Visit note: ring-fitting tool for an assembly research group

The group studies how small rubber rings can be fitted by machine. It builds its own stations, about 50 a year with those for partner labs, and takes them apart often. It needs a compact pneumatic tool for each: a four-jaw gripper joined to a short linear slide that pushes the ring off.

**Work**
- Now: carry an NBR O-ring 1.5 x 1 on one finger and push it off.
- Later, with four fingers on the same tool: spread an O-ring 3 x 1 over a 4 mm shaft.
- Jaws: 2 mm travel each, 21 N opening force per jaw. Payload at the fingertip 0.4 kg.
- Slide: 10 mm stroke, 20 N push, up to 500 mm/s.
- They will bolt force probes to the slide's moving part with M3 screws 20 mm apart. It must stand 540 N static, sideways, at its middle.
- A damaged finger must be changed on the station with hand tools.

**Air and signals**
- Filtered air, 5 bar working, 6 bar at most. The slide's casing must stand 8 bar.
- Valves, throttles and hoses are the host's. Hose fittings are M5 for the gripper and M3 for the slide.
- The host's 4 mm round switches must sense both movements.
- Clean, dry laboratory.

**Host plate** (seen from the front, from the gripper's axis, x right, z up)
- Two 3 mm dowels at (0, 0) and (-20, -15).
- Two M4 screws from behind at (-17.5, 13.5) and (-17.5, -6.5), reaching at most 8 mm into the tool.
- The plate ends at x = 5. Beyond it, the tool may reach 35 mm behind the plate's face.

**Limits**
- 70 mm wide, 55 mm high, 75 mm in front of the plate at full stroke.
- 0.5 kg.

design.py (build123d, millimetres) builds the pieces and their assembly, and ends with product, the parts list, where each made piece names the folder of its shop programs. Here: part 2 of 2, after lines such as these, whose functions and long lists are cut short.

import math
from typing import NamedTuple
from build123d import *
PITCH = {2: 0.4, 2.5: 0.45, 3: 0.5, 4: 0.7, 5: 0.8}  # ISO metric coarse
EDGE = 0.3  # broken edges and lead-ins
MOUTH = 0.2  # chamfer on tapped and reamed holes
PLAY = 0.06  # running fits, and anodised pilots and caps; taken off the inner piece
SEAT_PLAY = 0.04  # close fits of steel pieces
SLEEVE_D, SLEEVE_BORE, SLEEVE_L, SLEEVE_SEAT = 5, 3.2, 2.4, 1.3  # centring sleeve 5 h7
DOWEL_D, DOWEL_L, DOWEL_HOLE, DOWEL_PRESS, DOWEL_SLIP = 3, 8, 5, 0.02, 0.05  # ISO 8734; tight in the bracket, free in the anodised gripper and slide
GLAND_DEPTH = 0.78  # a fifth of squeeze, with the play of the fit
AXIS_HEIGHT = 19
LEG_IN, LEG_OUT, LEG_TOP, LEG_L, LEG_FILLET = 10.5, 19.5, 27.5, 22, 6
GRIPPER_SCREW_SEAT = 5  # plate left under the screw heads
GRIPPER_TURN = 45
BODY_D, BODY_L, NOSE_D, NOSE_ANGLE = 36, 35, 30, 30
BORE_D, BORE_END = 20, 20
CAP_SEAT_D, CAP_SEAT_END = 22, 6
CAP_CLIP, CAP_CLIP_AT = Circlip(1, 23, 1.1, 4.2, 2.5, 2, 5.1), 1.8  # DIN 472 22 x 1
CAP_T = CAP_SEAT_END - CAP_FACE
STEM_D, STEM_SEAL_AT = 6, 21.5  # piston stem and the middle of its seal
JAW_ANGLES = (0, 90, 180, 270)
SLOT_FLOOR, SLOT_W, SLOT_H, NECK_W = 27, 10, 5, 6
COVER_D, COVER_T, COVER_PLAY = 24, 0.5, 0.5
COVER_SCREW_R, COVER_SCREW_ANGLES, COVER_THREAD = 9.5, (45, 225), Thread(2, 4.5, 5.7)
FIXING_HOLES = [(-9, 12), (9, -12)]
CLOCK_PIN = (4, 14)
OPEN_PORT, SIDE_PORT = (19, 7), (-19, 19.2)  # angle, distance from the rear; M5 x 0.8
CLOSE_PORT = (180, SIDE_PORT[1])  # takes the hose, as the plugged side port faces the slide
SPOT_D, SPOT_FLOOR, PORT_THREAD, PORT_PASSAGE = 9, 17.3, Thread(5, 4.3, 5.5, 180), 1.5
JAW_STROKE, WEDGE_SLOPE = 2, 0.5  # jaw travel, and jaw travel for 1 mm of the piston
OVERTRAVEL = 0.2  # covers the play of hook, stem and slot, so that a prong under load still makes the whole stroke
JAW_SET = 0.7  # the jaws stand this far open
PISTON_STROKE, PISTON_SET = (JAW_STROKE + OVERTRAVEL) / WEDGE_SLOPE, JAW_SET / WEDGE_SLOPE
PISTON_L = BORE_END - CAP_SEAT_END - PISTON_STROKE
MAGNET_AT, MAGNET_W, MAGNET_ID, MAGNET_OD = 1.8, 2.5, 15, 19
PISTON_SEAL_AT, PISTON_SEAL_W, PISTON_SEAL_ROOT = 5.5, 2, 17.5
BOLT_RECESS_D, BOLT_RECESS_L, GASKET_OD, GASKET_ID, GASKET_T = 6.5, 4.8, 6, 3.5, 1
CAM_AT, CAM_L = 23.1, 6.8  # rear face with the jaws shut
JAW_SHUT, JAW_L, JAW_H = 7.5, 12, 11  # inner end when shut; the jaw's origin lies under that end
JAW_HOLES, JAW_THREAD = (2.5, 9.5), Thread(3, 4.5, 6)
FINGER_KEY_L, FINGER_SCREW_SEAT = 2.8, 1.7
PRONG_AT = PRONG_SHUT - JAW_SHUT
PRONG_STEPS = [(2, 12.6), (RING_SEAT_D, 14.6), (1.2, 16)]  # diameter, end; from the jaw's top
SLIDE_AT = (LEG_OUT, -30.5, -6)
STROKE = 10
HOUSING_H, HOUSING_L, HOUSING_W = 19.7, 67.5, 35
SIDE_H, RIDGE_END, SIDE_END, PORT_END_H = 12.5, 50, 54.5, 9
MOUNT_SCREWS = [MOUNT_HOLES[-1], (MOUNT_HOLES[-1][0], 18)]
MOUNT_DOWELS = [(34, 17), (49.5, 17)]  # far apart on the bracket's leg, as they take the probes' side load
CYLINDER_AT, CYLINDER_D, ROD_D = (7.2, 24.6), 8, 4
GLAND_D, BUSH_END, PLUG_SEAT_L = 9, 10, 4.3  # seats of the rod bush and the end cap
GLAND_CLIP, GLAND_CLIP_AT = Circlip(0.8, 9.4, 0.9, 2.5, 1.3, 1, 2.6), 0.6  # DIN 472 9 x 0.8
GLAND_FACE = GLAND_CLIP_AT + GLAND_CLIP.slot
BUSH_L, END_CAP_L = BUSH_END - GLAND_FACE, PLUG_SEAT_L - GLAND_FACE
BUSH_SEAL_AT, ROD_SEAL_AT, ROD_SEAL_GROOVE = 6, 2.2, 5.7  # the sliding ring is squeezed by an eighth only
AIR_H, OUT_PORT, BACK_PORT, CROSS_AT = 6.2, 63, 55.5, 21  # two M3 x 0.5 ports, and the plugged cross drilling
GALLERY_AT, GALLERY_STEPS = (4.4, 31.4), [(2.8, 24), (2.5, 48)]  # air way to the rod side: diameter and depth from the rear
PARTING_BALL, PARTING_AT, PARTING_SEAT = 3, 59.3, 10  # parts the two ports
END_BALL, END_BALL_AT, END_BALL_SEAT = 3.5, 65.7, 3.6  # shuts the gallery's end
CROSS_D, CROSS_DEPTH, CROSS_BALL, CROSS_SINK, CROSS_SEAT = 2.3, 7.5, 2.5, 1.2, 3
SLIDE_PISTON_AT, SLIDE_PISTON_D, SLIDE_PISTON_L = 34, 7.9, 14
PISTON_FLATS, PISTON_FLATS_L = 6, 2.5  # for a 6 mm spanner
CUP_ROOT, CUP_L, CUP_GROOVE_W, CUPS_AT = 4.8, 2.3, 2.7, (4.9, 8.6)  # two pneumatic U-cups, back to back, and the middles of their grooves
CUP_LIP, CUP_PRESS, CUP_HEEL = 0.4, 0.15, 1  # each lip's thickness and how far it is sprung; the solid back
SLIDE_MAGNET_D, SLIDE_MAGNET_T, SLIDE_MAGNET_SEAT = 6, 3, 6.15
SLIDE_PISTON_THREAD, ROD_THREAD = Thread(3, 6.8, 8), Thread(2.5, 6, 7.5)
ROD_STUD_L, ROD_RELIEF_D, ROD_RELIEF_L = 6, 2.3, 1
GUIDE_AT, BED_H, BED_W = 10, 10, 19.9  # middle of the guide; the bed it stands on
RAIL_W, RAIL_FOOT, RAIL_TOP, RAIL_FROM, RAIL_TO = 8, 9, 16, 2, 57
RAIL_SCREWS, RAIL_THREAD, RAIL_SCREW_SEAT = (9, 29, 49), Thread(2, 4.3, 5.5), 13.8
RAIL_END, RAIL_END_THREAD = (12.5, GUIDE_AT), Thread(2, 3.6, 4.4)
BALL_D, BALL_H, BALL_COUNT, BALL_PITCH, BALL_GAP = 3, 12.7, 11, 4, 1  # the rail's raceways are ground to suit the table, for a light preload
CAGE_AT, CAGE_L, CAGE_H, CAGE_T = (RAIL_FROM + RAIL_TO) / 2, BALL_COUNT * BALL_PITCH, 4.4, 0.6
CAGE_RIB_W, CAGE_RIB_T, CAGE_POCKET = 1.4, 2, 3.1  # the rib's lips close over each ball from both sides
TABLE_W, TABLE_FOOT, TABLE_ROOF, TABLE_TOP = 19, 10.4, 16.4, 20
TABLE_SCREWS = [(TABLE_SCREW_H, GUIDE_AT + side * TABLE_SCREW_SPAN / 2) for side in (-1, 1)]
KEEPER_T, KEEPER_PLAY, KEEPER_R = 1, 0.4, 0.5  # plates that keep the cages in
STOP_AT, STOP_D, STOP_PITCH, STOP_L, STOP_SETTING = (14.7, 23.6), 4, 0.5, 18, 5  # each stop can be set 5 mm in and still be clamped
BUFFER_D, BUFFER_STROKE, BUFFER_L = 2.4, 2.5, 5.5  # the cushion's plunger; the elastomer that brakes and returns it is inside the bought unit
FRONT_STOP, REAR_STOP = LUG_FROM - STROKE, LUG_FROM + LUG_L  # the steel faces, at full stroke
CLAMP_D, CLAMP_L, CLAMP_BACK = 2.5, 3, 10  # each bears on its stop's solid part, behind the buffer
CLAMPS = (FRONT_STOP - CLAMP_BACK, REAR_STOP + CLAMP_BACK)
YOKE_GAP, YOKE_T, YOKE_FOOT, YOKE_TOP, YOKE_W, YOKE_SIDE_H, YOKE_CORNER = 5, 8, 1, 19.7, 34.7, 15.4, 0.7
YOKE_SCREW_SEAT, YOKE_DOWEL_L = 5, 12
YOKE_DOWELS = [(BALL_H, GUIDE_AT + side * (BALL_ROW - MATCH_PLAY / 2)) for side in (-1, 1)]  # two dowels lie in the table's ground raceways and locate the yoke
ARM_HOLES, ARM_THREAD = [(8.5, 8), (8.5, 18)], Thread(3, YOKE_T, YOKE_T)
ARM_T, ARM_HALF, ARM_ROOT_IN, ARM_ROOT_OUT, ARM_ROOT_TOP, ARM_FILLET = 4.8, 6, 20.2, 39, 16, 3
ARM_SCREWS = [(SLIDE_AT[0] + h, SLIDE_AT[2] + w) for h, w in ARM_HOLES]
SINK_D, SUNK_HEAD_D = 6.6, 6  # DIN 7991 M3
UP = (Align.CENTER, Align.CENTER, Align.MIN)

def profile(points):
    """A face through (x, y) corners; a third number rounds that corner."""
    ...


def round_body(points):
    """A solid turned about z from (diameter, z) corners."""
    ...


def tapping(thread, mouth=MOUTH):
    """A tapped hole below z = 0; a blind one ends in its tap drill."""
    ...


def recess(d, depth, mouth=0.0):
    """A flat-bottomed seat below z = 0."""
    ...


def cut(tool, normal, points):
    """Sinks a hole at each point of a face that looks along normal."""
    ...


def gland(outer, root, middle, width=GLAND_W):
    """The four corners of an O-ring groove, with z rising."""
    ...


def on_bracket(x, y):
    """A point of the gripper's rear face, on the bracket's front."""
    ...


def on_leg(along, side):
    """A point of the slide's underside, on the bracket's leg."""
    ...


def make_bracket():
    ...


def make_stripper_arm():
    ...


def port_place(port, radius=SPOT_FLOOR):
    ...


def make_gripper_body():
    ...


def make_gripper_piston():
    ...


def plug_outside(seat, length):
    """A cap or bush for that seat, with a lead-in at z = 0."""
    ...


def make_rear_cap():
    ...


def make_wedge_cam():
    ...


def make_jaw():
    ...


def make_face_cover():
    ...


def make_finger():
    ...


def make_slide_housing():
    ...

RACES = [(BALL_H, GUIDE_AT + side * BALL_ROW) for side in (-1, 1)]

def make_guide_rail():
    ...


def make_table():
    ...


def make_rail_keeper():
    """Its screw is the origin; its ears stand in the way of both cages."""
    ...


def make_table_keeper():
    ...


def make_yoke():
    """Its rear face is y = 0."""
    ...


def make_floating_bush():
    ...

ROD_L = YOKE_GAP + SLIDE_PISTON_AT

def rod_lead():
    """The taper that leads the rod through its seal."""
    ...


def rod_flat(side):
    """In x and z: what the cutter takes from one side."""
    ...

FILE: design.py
def make_piston_rod():
    d, stud = ROD_D - SEAT_PLAY, SLIDE_PISTON_THREAD.d
    with BuildPart() as rod:
        add(round_body([(0, 0), *rod_lead(), (d, ROD_L), (ROD_RELIEF_D, ROD_L), (ROD_RELIEF_D, ROD_L + ROD_RELIEF_L), (stud, ROD_L + ROD_RELIEF_L),
                        (stud, ROD_L + ROD_STUD_L - EDGE), (stud - 2 * EDGE, ROD_L + ROD_STUD_L), (0, ROD_L + ROD_STUD_L)]))
        cut(tapping(ROD_THREAD, 0), (0, 0, -1), [(0, 0, 0)])
        for side in (-1, 1):
            extrude(Plane.XZ * profile(rod_flat(side)), amount=ROD_D, both=True, mode=Mode.SUBTRACT)
    return rod.part


def slide_piston_outside():
    return [(SLIDE_PISTON_D - 2 * EDGE, 0), (SLIDE_PISTON_D, EDGE), (SLIDE_PISTON_D, SLIDE_PISTON_L)]


def make_slide_piston():
    with BuildPart() as piston:
        add(round_body([(0, 0), *slide_piston_outside(), (0, SLIDE_PISTON_L)]))
        for middle in CUPS_AT:
            add(round_body(gland(CYLINDER_D, CUP_ROOT, middle, CUP_GROOVE_W)), mode=Mode.SUBTRACT)
        with PolarLocations(PISTON_FLATS / 2, 2):
            Box(CYLINDER_D, CYLINDER_D, PISTON_FLATS_L, align=(Align.MIN, Align.CENTER, Align.MIN), mode=Mode.SUBTRACT)
        cut(tapping(SLIDE_PISTON_THREAD, 0), (0, 0, -1), [(0, 0, 0)])
        cut(recess(SLIDE_MAGNET_SEAT, SLIDE_MAGNET_T), (0, 0, 1), [(0, 0, SLIDE_PISTON_L)])
    return piston.part


def make_rod_bush():
    with BuildPart() as bush:
        add(round_body([(ROD_D + 2 * EDGE, 0), *plug_outside(GLAND_D, BUSH_L), (ROD_D, BUSH_L), (ROD_D, EDGE)]))
        add(round_body(gland(GLAND_D, GLAND_D - 2 * GLAND_DEPTH, BUSH_SEAL_AT)), mode=Mode.SUBTRACT)
        add(round_body(gland(ROD_D / 2, ROD_SEAL_GROOVE, ROD_SEAL_AT)), mode=Mode.SUBTRACT)
    return bush.part


def make_end_cap():
    with BuildPart() as cap:
        add(round_body([(0, 0), *plug_outside(GLAND_D, END_CAP_L), (0, END_CAP_L)]))
        add(round_body(gland(GLAND_D, GLAND_D - 2 * GLAND_DEPTH, END_CAP_L / 2)), mode=Mode.SUBTRACT)
    return cap.part


# ---------------------------------------------------------------- bought parts
def socket(z, key, depth):
    with BuildSketch(Plane.XY.offset(z)) as hexagon:
        RegularPolygon(key / 2, 6, major_radius=False)
    extrude(hexagon.sketch, amount=-depth, mode=Mode.SUBTRACT)


def shank(d, length):
    return [(0, -length), (0.76 * d, -length), (d, -length + 0.12 * d)]


def make_cap_screw(d, length):
    """ISO 4762."""
    head, key = {2: (3.8, 1.5), 2.5: (4.5, 2), 3: (5.5, 2.5)}[d]
    with BuildPart() as screw:
        add(round_body([*shank(d, length), (d, 0), (head, 0), (head, 0.9 * d), (head - 0.2 * d, d), (0, d)]))
        socket(d, key, 0.55 * d)
    return screw.part


def make_sunk_screw(d=3, length=12):
    """DIN 7991."""
    with BuildPart() as screw:
        add(round_body([*shank(d, length), (d, -1.7), (SUNK_HEAD_D, -MOUTH), (SUNK_HEAD_D, 0), (0, 0)]))
        socket(0, 2, 1.2)
    return screw.part


def make_pan_screw(d=2, length=4, head=3.5, high=1.3):
    """JIS B 1111, cross recess."""
    with BuildPart() as screw:
        add(round_body([*shank(d, length), (d, 0), (head, 0), (head, high), (0, high)]))
        fillet(screw.edges().sort_by(Axis.Z)[-1], 0.6 * high)
        with BuildSketch(Plane.XY.offset(high)):
            Rectangle(d, 0.5)
            Rectangle(0.5, d)
        extrude(amount=-0.7 * high, mode=Mode.SUBTRACT)
    return screw.part


def make_port_plug(d=5, length=4):
    """ISO 4026."""
    with BuildPart() as plug:
        add(round_body([*shank(d, length), (d, 0), (0, 0)]))
        socket(0, d / 2, 1.8)
    return plug.part


def make_stop_screw():
    """The steel face is z = 0."""
    with BuildPart() as screw:
        add(round_body([(0, 0), (STOP_D - 2 * MOUTH, 0), (STOP_D, MOUTH), (STOP_D, STOP_L - EDGE), (STOP_D - 2 * EDGE, STOP_L), (0, STOP_L)]))
        Cylinder((BUFFER_D + PLAY) / 2, BUFFER_L, align=UP, mode=Mode.SUBTRACT)
        socket(STOP_L, 2, 2.5)
    return screw.part


def make_stop_buffer():
    """Its tip is z = 0."""
    with BuildPart() as buffer:
        Cylinder(BUFFER_D / 2, BUFFER_L, align=UP)
        fillet(buffer.edges().sort_by(Axis.Z)[0], EDGE)
    return buffer.part


BALL_PLACES = [(k - (BALL_COUNT - 1) / 2) * BALL_PITCH for k in range(BALL_COUNT)]


def make_ball_cage():
    with BuildPart() as cage:
        Box(CAGE_L, CAGE_H, CAGE_T)
        Box(CAGE_L, CAGE_RIB_W, CAGE_RIB_T)
        with Locations(*[(x, 0) for x in BALL_PLACES]):
            Sphere(CAGE_POCKET / 2, mode=Mode.SUBTRACT)
    return cage.part


def make_u_cup():
    """Its middle is z = 0, and its lips face +z."""
    back, heel, tip = -CUP_L / 2, CUP_HEEL - CUP_L / 2, CUP_L / 2
    inner, outer, middle = CUP_ROOT - 2 * CUP_PRESS, CYLINDER_D + 2 * CUP_PRESS, (CUP_ROOT + CYLINDER_D) / 2
    with BuildPart() as cup:
        add(round_body([(CUP_ROOT, back), (CYLINDER_D - 2 * CUP_PRESS, back), (CYLINDER_D - 2 * CUP_PRESS, heel), (outer, tip), (outer - 2 * CUP_LIP, tip), (middle + CUP_LIP, heel),
                        (middle - CUP_LIP, heel), (inner + 2 * CUP_LIP, tip), (inner, tip), (CUP_ROOT, heel)]))
    return cup.part


CLAMP_TIP_D, CLAMP_TIP_OUT, CLAMP_TIP_L = 1.4, 0.5, 1.3


def make_clamp_screw():
    """The brass tip's end is z = 0."""
    with BuildPart() as screw:
        with Locations((0, 0, CLAMP_TIP_OUT)):
            Cylinder(CLAMP_D / 2, CLAMP_L - CLAMP_TIP_OUT, align=UP)
        chamfer(screw.edges().filter_by(GeomType.CIRCLE), EDGE)
        Cylinder(CLAMP_TIP_D / 2, CLAMP_TIP_L, align=UP, mode=Mode.SUBTRACT)
        socket(CLAMP_L, 1.3, 1.2)
    return screw.part


def make_disc(d, high):
    with BuildPart() as disc:
        Cylinder(d / 2, high, align=UP)
    return disc.part


def make_circlip(size):
    outer = size.groove / 2
    reach, side = outer - size.lug + size.hole, size.gap / 2 + size.hole
    turn = math.asin(side / reach)
    with BuildPart() as ring:
        with BuildSketch() as flat:
            Circle(outer + size.back)
            with Locations((0, -0.2 * size.back)):
                Circle(outer - 0.8 * size.back, mode=Mode.SUBTRACT)
            with Locations(Location((0, 0, 0), (0, 0, math.degrees(turn)))):
                with Locations((-size.gap / 4, -outer)):
                    Rectangle(2 * size.hole + size.gap / 2, 2 * size.lug)
            mirror(about=Plane.YZ)
            Circle(outer, mode=Mode.INTERSECT)
            Rectangle(size.gap, 2 * outer, align=(Align.CENTER, Align.MAX), mode=Mode.SUBTRACT)
            fillet(flat.vertices(), 0.2 * size.back)
            with Locations(*[(way * side, -reach * math.cos(turn)) for way in (-1, 1)]):
                Circle(size.hole / 2, mode=Mode.SUBTRACT)
        extrude(amount=size.t)
    return ring.part


def make_ring(outer, inner, high):
    with BuildPart() as ring:
        Cylinder(outer / 2, high, align=UP)
        Hole(inner / 2)
    return ring.part


def make_sleeve():
    with BuildPart() as sleeve:
        add(make_ring(SLEEVE_D, SLEEVE_BORE, SLEEVE_L))
        chamfer(sleeve.edges().filter_by(GeomType.CIRCLE).sort_by(SortBy.RADIUS)[-2:], MOUTH)
    return sleeve.part


def make_dowel(length):
    with BuildPart() as dowel:
        Cylinder(DOWEL_D / 2, length, align=UP)
        chamfer(dowel.edges().filter_by(GeomType.CIRCLE), MOUTH)
    return dowel.part


def make_o_ring(bore, cord):
    with BuildPart() as ring:
        Torus((bore + cord) / 2, cord / 2)
    return ring.part


def make_ball(d):
    with BuildPart() as ball:
        Sphere(d / 2)
    return ball.part


if __name__ == "__main__":
    BASE = Pos(0, 0, AXIS_HEIGHT)
    GRIPPER = BASE * Rot(90, 0, 0) * Rot(0, 0, GRIPPER_TURN)
    PISTON = GRIPPER * Pos(0, 0, CAP_SEAT_END + PISTON_SET)
    JAWS = [GRIPPER * Rot(0, 0, a) * Pos(JAW_SHUT + JAW_SET, 0, SLOT_FLOOR) for a in JAW_ANGLES]
    FINGER = JAWS[1] * Pos(0, 0, JAW_H)
    SLIDE = BASE * Pos(*SLIDE_AT)
    YOKE_FRONT = -YOKE_GAP - YOKE_T
    ARM = BASE * Pos(0, SLIDE_AT[1] + YOKE_FRONT, 0) * Rot(90, 0, 0)
    FORWARD, REARWARD, OUTWARD, INWARD = Rot(90, 0, 0), Rot(-90, 0, 0), Rot(0, 90, 0), Rot(0, -90, 0)

    def in_slide(at, y, way):
        """At a place (x, z) of the slide's cross-section, with the piece's z along way."""
        return SLIDE * Pos(at[0], y, at[1]) * way

    def spot(place, *local):
        return list((place * Pos(*local)).position)

    def heading(place, *local):
        return list((place * Pos(*local)).position - place.position)

    jaw, cage, sleeve, ball = make_jaw(), make_ball_cage(), make_sleeve(), make_ball(BALL_D)
    stop_screw, stop_buffer, clamp_screw, clamp_tip = make_stop_screw(), make_stop_buffer(), make_clamp_screw(), make_disc(CLAMP_TIP_D, CLAMP_TIP_L)
    gland_clip, gland_seal, cover_screw, u_cup = make_circlip(GLAND_CLIP), make_o_ring(7, 1), make_pan_screw(), make_u_cup()
    STOPS = [in_slide(STOP_AT, FRONT_STOP, FORWARD), in_slide(STOP_AT, REAR_STOP, REARWARD)]
    CLAMP_PLACES = [in_slide((STOP_AT[0] + STOP_D / 2, STOP_AT[1]), y, OUTWARD) for y in CLAMPS]
    plug_floor, plug_way = port_place(SIDE_PORT)

    assembly = Compound(children=[
        BASE * make_bracket(),  # Bracket-1
        BASE * Pos(*on_bracket(*CLOCK_PIN)) * Pos(0, DOWEL_HOLE, 0) * FORWARD * make_dowel(DOWEL_L),  # Dowel-1
        *[BASE * Pos(*on_bracket(*p)) * Pos(0, GRIPPER_SCREW_SEAT, 0) * REARWARD * make_cap_screw(3, 10) for p in FIXING_HOLES],  # Gripper screw
        *[BASE * Pos(LEG_IN, *on_leg(*p)[1:]) * INWARD * make_cap_screw(3, 14) for p in MOUNT_SCREWS],  # Slide screw
        BASE * Pos(*on_leg(*MOUNT_DOWELS[0])) * Pos(-DOWEL_HOLE, 0, 0) * OUTWARD * make_dowel(DOWEL_L),  # Dowel-2
        BASE * Pos(*on_leg(*MOUNT_DOWELS[1])) * Pos(-DOWEL_HOLE, 0, 0) * OUTWARD * make_dowel(DOWEL_L),  # Dowel-3
        GRIPPER * make_gripper_body(),  # Gripper body-1
        GRIPPER * Pos(0, 0, STEM_SEAL_AT) * make_o_ring(6, 1),  # Stem seal-1
        GRIPPER * Plane(origin=plug_floor, z_dir=plug_way).location * make_port_plug(),  # Port plug-1
        PISTON * make_gripper_piston(),  # Gripper piston-1
        PISTON * Pos(0, 0, MAGNET_AT + 0.05) * make_ring(MAGNET_OD, MAGNET_ID, MAGNET_W - 0.1),  # Gripper magnet-1
        PISTON * Pos(0, 0, PISTON_SEAL_AT + PISTON_SEAL_W / 2) * make_o_ring(17, 1.5),  # Gripper piston seal-1
        PISTON * Pos(0, 0, BOLT_RECESS_L - GASKET_T) * make_ring(GASKET_OD, GASKET_ID, GASKET_T),  # Bolt gasket-1
        PISTON * Pos(0, 0, BOLT_RECESS_L - GASKET_T) * Rot(180, 0, 0) * make_cap_screw(3, 18),  # Piston bolt-1
        GRIPPER * Pos(0, 0, CAM_AT + PISTON_SET) * make_wedge_cam(),  # Wedge cam-1
        *[place * jaw for place in JAWS],  # Jaw
        GRIPPER * Pos(0, 0, CAP_SEAT_END) * Rot(180, 0, 0) * make_rear_cap(),  # Rear cap-1
        GRIPPER * Pos(0, 0, CAP_SEAT_END - CAP_T / 2) * make_o_ring(20, 1),  # Rear cap seal-1
        GRIPPER * Pos(0, 0, CAP_SEAT_END - CAP_T - CAP_CLIP.t) * make_circlip(CAP_CLIP),  # Rear cap circlip-1
        GRIPPER * Pos(0, 0, BODY_L - COVER_T) * make_face_cover(),  # Face cover-1
        *[GRIPPER * Rot(0, 0, a) * Pos(COVER_SCREW_R, 0, BODY_L) * cover_screw for a in COVER_SCREW_ANGLES],  # Cover screw
        FINGER * make_finger(),  # Finger-1
        FINGER * Pos(JAW_HOLES[0], 0, FINGER_SCREW_SEAT) * make_cap_screw(3, 5),  # Finger screw-1
        SLIDE * make_slide_housing(),  # Slide housing-1
        in_slide(GALLERY_AT, PARTING_AT, FORWARD) * make_ball(PARTING_BALL),  # Parting plug-1
        in_slide(GALLERY_AT, END_BALL_AT, FORWARD) * make_ball(END_BALL),  # Gallery plug-1
        SLIDE * Pos(AIR_H, CROSS_AT, HOUSING_W - CROSS_SINK) * make_ball(CROSS_BALL),  # Cross plug-1
        in_slide(CYLINDER_AT, BUSH_END, FORWARD) * make_rod_bush(),  # Rod bush-1
        in_slide(CYLINDER_AT, BUSH_END - ROD_SEAL_AT, FORWARD) * make_o_ring(4, 1),  # Rod seal-1
        in_slide(CYLINDER_AT, BUSH_END - BUSH_SEAL_AT, FORWARD) * gland_seal,  # Gland seal-1
        in_slide(CYLINDER_AT, GLAND_FACE, FORWARD) * gland_clip,  # Gland circlip-1
        in_slide(CYLINDER_AT, HOUSING_L - PLUG_SEAT_L, REARWARD) * make_end_cap(),  # End cap-1
        in_slide(CYLINDER_AT, HOUSING_L - PLUG_SEAT_L + END_CAP_L / 2, REARWARD) * gland_seal,  # Gland seal-2
        in_slide(CYLINDER_AT, HOUSING_L - GLAND_FACE, REARWARD) * gland_clip,  # Gland circlip-2
        in_slide(CYLINDER_AT, -YOKE_GAP, REARWARD) * make_piston_rod(),  # Piston rod-1
        in_slide(CYLINDER_AT, SLIDE_PISTON_AT, REARWARD) * make_slide_piston(),  # Slide piston-1
        *[in_slide(CYLINDER_AT, SLIDE_PISTON_AT + middle, way) * u_cup for middle, way in zip(CUPS_AT, (FORWARD, REARWARD))],  # Slide piston seal
        in_slide(CYLINDER_AT, SLIDE_PISTON_AT + SLIDE_PISTON_L - SLIDE_MAGNET_T, REARWARD) * make_disc(SLIDE_MAGNET_D, SLIDE_MAGNET_T),  # Slide magnet-1
        SLIDE * make_guide_rail(),  # Guide rail-1
        *[in_slide((RAIL_SCREW_SEAT, GUIDE_AT), y, OUTWARD) * make_cap_screw(2, 8) for y in RAIL_SCREWS],  # Rail screw
        in_slide(RAIL_END, RAIL_FROM, FORWARD) * make_rail_keeper(),  # Rail keeper-1
        in_slide(RAIL_END, RAIL_FROM - KEEPER_T, FORWARD) * cover_screw,  # Rail keeper screw-1
        *[in_slide(at, CAGE_AT, Rot(0, 0, 90)) * cage for at in RACES],  # Ball cage
        *[SLIDE * Pos(h, CAGE_AT + y, w) * ball for h, w in RACES for y in BALL_PLACES],  # Guide ball
        SLIDE * make_table(),  # Table-1
        in_slide((0, 0), RAIL_TO + KEEPER_T, FORWARD) * make_table_keeper(),  # Table keeper-1
        *[in_slide(at, RAIL_TO + KEEPER_T, REARWARD) * make_cap_screw(2.5, 5) for at in TABLE_SCREWS],  # Table keeper screw
        *[place * stop_screw for place in STOPS],  # Stop screw
        *[place * Pos(0, 0, -proud) * stop_buffer for place, proud in zip(STOPS, (BUFFER_STROKE, 0))],  # Stop buffer
        *[place * clamp_screw for place in CLAMP_PLACES],  # Clamp screw
        *[place * clamp_tip for place in CLAMP_PLACES],  # Clamp tip
        SLIDE * Pos(0, -YOKE_GAP, 0) * make_yoke(),  # Yoke-1
        *[in_slide(at, YOKE_FRONT, REARWARD) * make_dowel(YOKE_DOWEL_L) for at in YOKE_DOWELS],  # Yoke dowel
        in_slide(CYLINDER_AT, -YOKE_GAP, FORWARD) * make_floating_bush(),  # Floating bush-1
        *[in_slide(at, -YOKE_GAP - YOKE_SCREW_SEAT, FORWARD) * make_cap_screw(2.5, 10) for at in [*TABLE_SCREWS, CYLINDER_AT]],  # Yoke screw
        *[in_slide(at, YOKE_FRONT + SLEEVE_SEAT, FORWARD) * sleeve for at in ARM_HOLES],  # Centring sleeve
        ARM * make_stripper_arm(),  # Stripper arm-1
        ARM * Pos(*ARM_SCREWS[0], ARM_T - (SINK_D - SUNK_HEAD_D) / 2 + MOUTH) * make_sunk_screw(),  # Arm screw-1
    ])

    def copies(name, *numbers):
        return [f"{name}-{n}" for n in numbers]

    def made(name, material, finish):
        return {name: {"folder": name.lower().replace(" ", "_"), "material": material, "finish": finish}}

    def male(d, start, end, fine=0):
        return [{"male": True, "d": d, "pitch": fine or PITCH[d], "from": [0, 0, start], "to": [0, 0, end]}]

    def put(names, way, travel, **more):
        return {"put": [names] if isinstance(names, str) else names, "from": list(way), "travel": travel, **more}

    ALUMINIUM, STAINLESS, SHEET, CASE_STEEL = "aluminium 6061-T6", "stainless steel 303", "stainless steel 304", "case-hardening steel 16MnCr5"
    FRONT, REAR, RIGHT, LEFT, ABOVE = (0, -1, 0), (0, 1, 0), (1, 0, 0), (-1, 0, 0), (0, 0, 1)
    BALLS = [copies("Guide ball", *range(1 + row * BALL_COUNT, 1 + (row + 1) * BALL_COUNT)) for row in (0, 1)]
    JAW_WAYS = [heading(place, 1, 0, 0) for place in JAWS]
    NITRILE = {"material": "rubber NBR", "finish": "black rubber"}
    STOP_UNIT, CLAMP_UNIT = "stop screw M4 x 0.5 x 18 with elastomer cushion, 2.5 mm stroke, 16 mJ, 13 N, socket 2", "set screw with brass tip M2.5 x 3, socket 1.3"
    CAGE_UNIT = "ball cage strip, 11 retained balls of 3 mm at 4 mm pitch"
    HARD_DOWEL = {"material": "hardened steel, 60 HRC", "finish": "ground steel"}
    PAN_SCREW = {"bought": "pan head screw JIS B 1111 M2 x 4, cross recess", "material": "steel", "finish": "zinc steel", "grams": 0.16, "threads": male(2, 0, -4)}
    WORKING_BAR, MOST_BAR = 5, 6

    def thrust(d, bar):
        return round(math.pi / 4 * d * d * bar / 10)

    product = {
        "name": "Ring-fitting end effector with pneumatic mini slide and four-jaw gripper",
        "yearly": 50,
        "part_of": "ring-fitting station of an assembly machine, for NBR O-rings 1.5 x 1 (3 x 1 with four fingers)",
        "stands": False,
        "mounted": ["Bracket-1"],
        "pieces": {
            **made("Bracket", ALUMINIUM, "anodised aluminium"),
            **made("Stripper arm", STAINLESS, "stainless steel"),
            **made("Gripper body", ALUMINIUM, "anodised aluminium"),
            **made("Gripper piston", ALUMINIUM, "anodised aluminium"),
            **made("Rear cap", ALUMINIUM, "anodised aluminium"),
            **made("Wedge cam", CASE_STEEL, "steel"),
            **made("Jaw", CASE_STEEL, "#7b7268 steel"),
            **made("Face cover", SHEET, "stainless steel"),
            **made("Finger", "stainless steel 420", "stainless steel"),  # the prong has a spring temper: in a crash it bends, and doesn't splinter
            **made("Slide housing", ALUMINIUM, "anodised aluminium"),
            **made("Guide rail", CASE_STEEL, "ground steel"),
            **made("Table", CASE_STEEL, "ground steel"),
            **made("Rail keeper", SHEET, "stainless steel"),
            **made("Table keeper", SHEET, "stainless steel"),
            **made("Yoke", ALUMINIUM, "anodised aluminium"),
            **made("Floating bush", "alloy steel 42CrMo4", "blackened steel"),  # bar as sold, hardened and tempered to 30 HRC: its thin tube bears the screw's whole preload
            **made("Piston rod", "stainless steel 420", "stainless steel"),  # bar as sold, quenched and tempered to yield at 600 MPa: its end face bears the same preload
            **made("Slide piston", ALUMINIUM, "anodised aluminium"),
            **made("Rod bush", "brass C360", "brass"),
            **made("End cap", ALUMINIUM, "anodised aluminium"),
            "Gripper screw": {"bought": "ISO4762 M3x10"},
            "Slide screw": {"bought": "ISO4762 M3x14"},
            "Piston bolt": {"bought": "ISO4762 M3x18", "finish": "stainless steel"},
            "Finger screw": {"bought": "ISO4762 M3x5", "finish": "stainless steel"},

            "Rail screw": {"bought": "ISO4762 M2x8"},
            "Table keeper screw": {"bought": "ISO4762 M2.5x5"},
            "Yoke screw": {"bought": "ISO4762 M2.5x10", "finish": "zinc steel"},
            "Port plug": {"bought": "ISO4026 M5x4"},
            "Arm screw": {"bought": "countersunk socket screw DIN 7991 M3 x 12", "material": "stainless steel", "finish": "stainless steel", "grams": 0.7, "threads": male(3, -1.7, -12)},
            "Cover screw": PAN_SCREW,
            "Rail keeper screw": PAN_SCREW,
            "Dowel": {"bought": "hardened dowel pin 3 m6 x 8, steel, ISO 8734", **HARD_DOWEL, "grams": 0.44},
            "Yoke dowel": {"bought": "hardened dowel pin 3 m6 x 12, steel, ISO 8734", **HARD_DOWEL, "grams": 0.66},
            "Centring sleeve": {"bought": "centring sleeve 5 h7 x 2.4, bore 3.2", "material": "stainless steel", "finish": "stainless steel", "grams": 0.2},
            "Bolt gasket": {"bought": "flat sealing ring DIN 7603 3.5 x 6 x 1, copper", "material": "copper", "finish": "copper", "grams": 0.17},
            "Ball cage": {"bought": CAGE_UNIT, "material": "acetal (POM)", "finish": "white plastic", "grams": 0.13},
            "Guide ball": {"bought": CAGE_UNIT, "material": "bearing steel 100Cr6, hardened, 62 HRC", "finish": "chrome", "grams": 0.11},
            "Parting plug": {"bought": "BALL 3"},
            "Gallery plug": {"bought": "BALL 3.5"},
            "Cross plug": {"bought": "BALL 2.5"},
            "Stem seal": {"bought": "ORING 6x1", **NITRILE},
            "Gripper piston seal": {"bought": "ORING 17x1.5", **NITRILE},
            "Rear cap seal": {"bought": "ORING 20x1", **NITRILE},
            "Rod seal": {"bought": "ORING 4x1", **NITRILE},
            "Gland seal": {"bought": "ORING 7x1", **NITRILE},
            "Slide piston seal": {"bought": "pneumatic piston lip seal, U-cup 8 x 4.8 x 2.3, NBR", **NITRILE, "grams": 0.07},
            "Rear cap circlip": {"bought": "bore circlip DIN 472 22 x 1, groove 23 x 1.1", "material": "spring steel", "finish": "blackened spring steel", "grams": 1, "flexible": True},
            "Gland circlip": {"bought": "bore circlip DIN 472 9 x 0.8, groove 9.4 x 0.9", "material": "spring steel", "finish": "blackened spring steel", "grams": 0.15, "flexible": True},
            "Gripper magnet": {"bought": "rubber-bonded magnet ring 19 x 15 x 2.4", "material": "rubber NBR with ferrite", "finish": "dark brown rubber", "grams": 0.9},
            "Slide magnet": {"bought": "MAGNET 6x3"},
            "Stop screw": {"bought": STOP_UNIT, "material": "stainless steel", "finish": "stainless steel", "grams": 1.2, "threads": male(STOP_D, 0, STOP_L, STOP_PITCH)},
            "Stop buffer": {"bought": STOP_UNIT, "material": "polyurethane rubber, 90 Shore A", "finish": "black rubber", "grams": 0.03},
            "Clamp screw": {"bought": CLAMP_UNIT, "material": "steel, 45H", "finish": "black steel", "grams": 0.06, "threads": male(CLAMP_D, CLAMP_TIP_OUT, CLAMP_L)},
            "Clamp tip": {"bought": CLAMP_UNIT, "material": "brass", "finish": "brass", "grams": 0.02},
        },
        "bodies": {
            "frame": ["Bracket-1"],
            "carriage": ["Table-1", "Table keeper-1", *copies("Table keeper screw", 1, 2), "Yoke-1", *copies("Yoke dowel", 1, 2), *copies("Yoke screw", 1, 2, 3), "Floating bush-1", "Piston rod-1",
                         "Slide piston-1", *copies("Slide piston seal", 1, 2), "Slide magnet-1", *copies("Centring sleeve", 1, 2), "Stripper arm-1", "Arm screw-1"],
            "ball row 1": ["Ball cage-1", *BALLS[0]],
            "ball row 2": ["Ball cage-2", *BALLS[1]],
            "cushion 1": ["Stop buffer-1"],
            "cushion 2": ["Stop buffer-2"],
            "wedge": ["Gripper piston-1", "Gripper magnet-1", "Gripper piston seal-1", "Bolt gasket-1", "Piston bolt-1", "Wedge cam-1"],
            "jaw 1": ["Jaw-1"],
            "jaw 2": ["Jaw-2", "Finger-1", "Finger screw-1"],
            "jaw 3": ["Jaw-3"],
            "jaw 4": ["Jaw-4"],
        },
        # The port plug has thread sealant; the rod's stud and every screw but the stops and their clamps have threadlocker. Both count as plain threads
        "joins": [
            *[[dowel, "Bracket-1", "press"] for dowel in copies("Dowel", 1, 2, 3)],
            *[[dowel, "Yoke-1", "press"] for dowel in copies("Yoke dowel", 1, 2)],
            ["Slide magnet-1", "Slide piston-1", "glue"],
            *[[plug, "Slide housing-1", "press"] for plug in ["Parting plug-1", "Gallery plug-1", "Cross plug-1"]],
        ],
        "joints": [
            {"name": "slide", "type": "slide", "on": "frame", "moves": "carriage", "at": spot(SLIDE, BALL_H, CAGE_AT, GUIDE_AT), "axis": FRONT, "range": [0, STROKE]},
            *[{"name": f"balls {n}", "type": "slide", "on": "frame", "moves": f"ball row {n}", "at": spot(SLIDE, h, CAGE_AT, w), "axis": FRONT, "range": [0, STROKE / 2]}
              for n, (h, w) in enumerate(RACES, 1)],
            *[{"name": f"cushion {n}", "type": "slide", "on": "frame", "moves": f"cushion {n}", "at": spot(place, 0, 0, 0), "axis": FRONT, "range": [0, BUFFER_STROKE]} for n, place in enumerate(STOPS, 1)],
            {"name": "grip", "type": "slide", "on": "frame", "moves": "wedge", "at": spot(PISTON, 0, 0, PISTON_L), "axis": FRONT, "range": [-PISTON_SET, PISTON_STROKE - PISTON_SET]},
            *[{"name": f"jaw {n}", "type": "slide", "on": "frame", "moves": f"jaw {n}", "at": spot(place, JAW_L / 2, 0, SLOT_H / 2), "axis": way, "range": [-JAW_SET, JAW_STROKE + OVERTRAVEL - JAW_SET]}
              for n, (place, way) in enumerate(zip(JAWS, JAW_WAYS), 1)],
        ],
        "stops": [
            {"joint": "slide", "at": STROKE, "between": ["Table-1", "Stop screw-1"]},
            {"joint": "slide", "at": 0, "between": ["Table-1", "Stop screw-2"]},
            {"joint": "grip", "at": -PISTON_SET, "between": ["Gripper piston-1", "Rear cap-1"]},
            {"joint": "grip", "at": PISTON_STROKE - PISTON_SET, "between": ["Gripper piston-1", "Gripper body-1"]},
        ],
        "followers": [{"joint": f"cushion {n}", "between": [f"Stop buffer-{n}", "Table-1"], "toward": way} for n, way in ((1, -1), (2, 1))],
        "couples": [
            *[{"follows": f"jaw {n}", "drive": "grip", "ratio": WEDGE_SLOPE, "between": [f"Jaw-{n}", "Wedge cam-1"]} for n in (1, 2, 3, 4)],
            *[{"follows": f"balls {n}", "drive": "slide", "ratio": 0.5, "between": [row[0], "Table-1"]} for n, row in enumerate(BALLS, 1)],
        ],
        # Thrust on the full piston; on the rod side the slide gives 19 N and the gripper 143 N at 5 bar
        "drives": [
            {"joint": "slide", "by": ["Slide housing-1", "Slide piston-1"], "rated": thrust(CYLINDER_D, WORKING_BAR), "peak": thrust(CYLINDER_D, MOST_BAR), "speed": 500, "brake": False},
            {"joint": "grip", "by": ["Gripper body-1", "Gripper piston-1"], "rated": thrust(BORE_D, WORKING_BAR), "peak": thrust(BORE_D, MOST_BAR), "speed": 80, "brake": False},
        ],
        "tools": [{"on": "Finger-1", "at": spot(FINGER, PRONG_AT, 0, PRONG_STEPS[1][1]), "payload_kg": 0.4}],
        # Supply: filtered air at 5 bar (6 at most) from two 5/2 valves in the host machine, behind its emergency dump valve.
        # Each line has a meter-out throttle in the host; the slide's are set for 500 mm/s at most, and their back pressure holds the thrust off the cushions.
        # Bores, seals, slots and raceways are greased. The slide's seals drag about 4 N, which leaves 21 N out and 15 N back at 5 bar.
        # Gripper: the rear M5 port opens the jaws, the M5 port underneath shuts them.
        # Slide: the rearmost M3 port drives it out, the one before it draws it back through the gallery.
        # The tool has no electrics and comes without hoses; the grooves take the host's 24 V switches, which the piston magnets trip.
        "cables": [],
        "order": [
            {"group": "gripper piston", "steps": [{"put": ["Gripper piston-1"]}, put("Gripper magnet-1", REAR, 10), put("Gripper piston seal-1", FRONT, 20)]},
            {"group": "rear cap", "steps": [{"put": ["Rear cap-1"]}, put("Rear cap seal-1", FRONT, 6)]},
            {"group": "gripper", "steps": [
                {"put": ["Gripper body-1"]},
                put("Stem seal-1", FRONT, 20),
                put("Port plug-1", heading(GRIPPER, *plug_way), 8),
                put("@gripper piston", REAR, 30),
                *[put(f"Jaw-{n}", way, 20) for n, way in enumerate(JAW_WAYS, 1)],
                # A setting ring round the body holds the jaws 4 mm out; the lead-ins catch the hooks within 0.5 mm, and the jaws ride in as the cam goes home. Here they wait aside
                put("Wedge cam-1", FRONT, 20, aside={f"Jaw-{n}": [7 * v for v in way] for n, way in enumerate(JAW_WAYS, 1)}),
                put("Bolt gasket-1", REAR, 20),
                put("Piston bolt-1", REAR, 35),
                put("@rear cap", REAR, 10),
                put("Rear cap circlip-1", REAR, 10),
                put("Face cover-1", FRONT, 10),
                put(copies("Cover screw", 1, 2), FRONT, 10),
                put("Finger-1", FRONT, 10),
                put("Finger screw-1", FRONT, 12)]},
            {"group": "rod bush", "steps": [{"put": ["Rod bush-1"]}, put("Rod seal-1", REAR, 6), put("Gland seal-1", FRONT, 6)]},
            {"group": "end cap", "steps": [{"put": ["End cap-1"]}, put("Gland seal-2", FRONT, 6)]},
            {"group": "slide piston", "steps": [
                {"put": ["Slide piston-1"]},
                put("Slide piston seal-1", FRONT, 8),
                put("Slide piston seal-2", REAR, 8),
                put("Slide magnet-1", REAR, 6),
                put("Piston rod-1", FRONT, 8)]},  # a spanner on the flats of each
            {"group": "guide", "steps": [
                {"put": ["Guide rail-1"]},
                put("Rail keeper-1", FRONT, 6),
                put("Rail keeper screw-1", FRONT, 8),
                put("Table-1", RIGHT, 12),  # a 0.4 feeler on the rail holds it at its height until both rows are in
                *[put([f"Ball cage-{n}", *row], REAR, 55) for n, row in enumerate(BALLS, 1)],
                put("Table keeper-1", REAR, 6),
                put(copies("Table keeper screw", 1, 2), REAR, 10)]},
            {"group": "yoke", "steps": [{"put": ["Yoke-1"]}, put(copies("Yoke dowel", 1, 2), FRONT, 14), put("Floating bush-1", REAR, 8)]},  # grease keeps the bush in its seat until the rod's screw clamps it
            {"group": "slide", "steps": [
                {"put": ["Slide housing-1"]},
                put("Parting plug-1", REAR, 14),
                put("Gallery plug-1", REAR, 8),
                put("Cross plug-1", ABOVE, 6),
                put("@rod bush", FRONT, 14),
                put("Gland circlip-1", FRONT, 6),
                put("@slide piston", REAR, 80),
                put("@end cap", REAR, 8),
                put("Gland circlip-2", REAR, 6),
                put("@guide", RIGHT, 20),
                put(copies("Rail screw", 1, 2, 3), RIGHT, 20),
                put(["Stop screw-1", "Stop buffer-1"], FRONT, 32),
                put(["Stop screw-2", "Stop buffer-2"], REAR, 36),
                put(["Clamp screw-1", "Clamp tip-1"], RIGHT, 8),
                put(["Clamp screw-2", "Clamp tip-2"], RIGHT, 8),
                put("@yoke", FRONT, 10),
                put(copies("Yoke screw", 1, 2, 3), FRONT, 18)]},  # 0.6 N m each; the last with the table drawn out, and a spanner on the rod's flats
            {"put": ["Bracket-1"]},
            put("Dowel-1", FRONT, 8),
            put(copies("Dowel", 2, 3), RIGHT, 8),
            put("@gripper", FRONT, 10),
            put(copies("Gripper screw", 1, 2), REAR, 32),
            put("@slide", RIGHT, 15),
            put(copies("Slide screw", 1, 2), LEFT, 20),
            put(copies("Centring sleeve", 1, 2), FRONT, 6),
            put("Stripper arm-1", FRONT, 16),
            put("Arm screw-1", FRONT, 16),  # then the slide's screws get their full torque, with a 0.15 feeler on each side of the prong
        ],
        "show": [
            {"move": {"grip": -PISTON_SET}, "seconds": 0.7},  # shut: the prong takes a ring
            {"move": {"grip": PISTON_STROKE - PISTON_SET}, "seconds": 1.2},  # open: the prong draws it out into its lobe
            {"move": {"slide": STROKE}, "seconds": 1.5},  # the arm strips it off
            {"move": {"grip": -PISTON_SET}, "seconds": 1},
            {"move": {"slide": 0}, "seconds": 1.2},
            {"move": {"grip": 0}, "seconds": 0.5},
        ],
        "spec": {
            "grams": 400,
            "work": [{"drive": "slide", "by": "fluid", "out": "slide", "travel": STROKE, "newtons": 20, "rated": thrust(CYLINDER_D, WORKING_BAR)},
                     {"drive": "grip", "by": "fluid", "out": "jaw 2", "travel": JAW_STROKE, "newtons": 21, "rated": thrust(BORE_D, WORKING_BAR)}],
            "loads": [{"in": "Gripper body-1", "bar": MOST_BAR}, {"in": "Slide housing-1", "bar": 8},
                      {"on": "Table-1", "newtons": 540, "way": [0, 0, -1], "at": spot(SLIDE, BALL_H, CAGE_AT, GUIDE_AT + TABLE_W / 2)},
                      {"on": "Finger-1", "newtons": 21, "way": JAW_WAYS[3], "at": spot(FINGER, PRONG_AT, 0, PRONG_STEPS[0][1])},
                      {"on": "Stripper arm-1", "newtons": thrust(CYLINDER_D, MOST_BAR), "way": REAR, "at": spot(ARM, -ARM_HALF + 1, 0, ARM_T)}],
            "flows": [
                {"of": "air", "bar": MOST_BAR, "bore": 1, "in": spot(GRIPPER, *port_place(OPEN_PORT, SPOT_FLOOR - 1)[0]), "out": spot(GRIPPER, BORE_D / 2 - 2, 0, CAP_SEAT_END + 0.8)},
                {"of": "air", "bar": MOST_BAR, "bore": 1, "in": spot(GRIPPER, *port_place(CLOSE_PORT, SPOT_FLOOR - 1)[0]), "out": spot(GRIPPER, BORE_D / 2 - 2, 0, BORE_END - 1)},
                {"of": "air", "bar": MOST_BAR, "bore": 1, "in": spot(SLIDE, AIR_H, OUT_PORT, HOUSING_W - 1), "out": spot(SLIDE, CYLINDER_AT[0], SIDE_END, CYLINDER_AT[1])},
                {"of": "air", "bar": MOST_BAR, "bore": 1, "in": spot(SLIDE, AIR_H, BACK_PORT, HOUSING_W - 1), "out": spot(SLIDE, CYLINDER_AT[0], BUSH_END + 4, CYLINDER_AT[1] + 3)}],
        },
    }
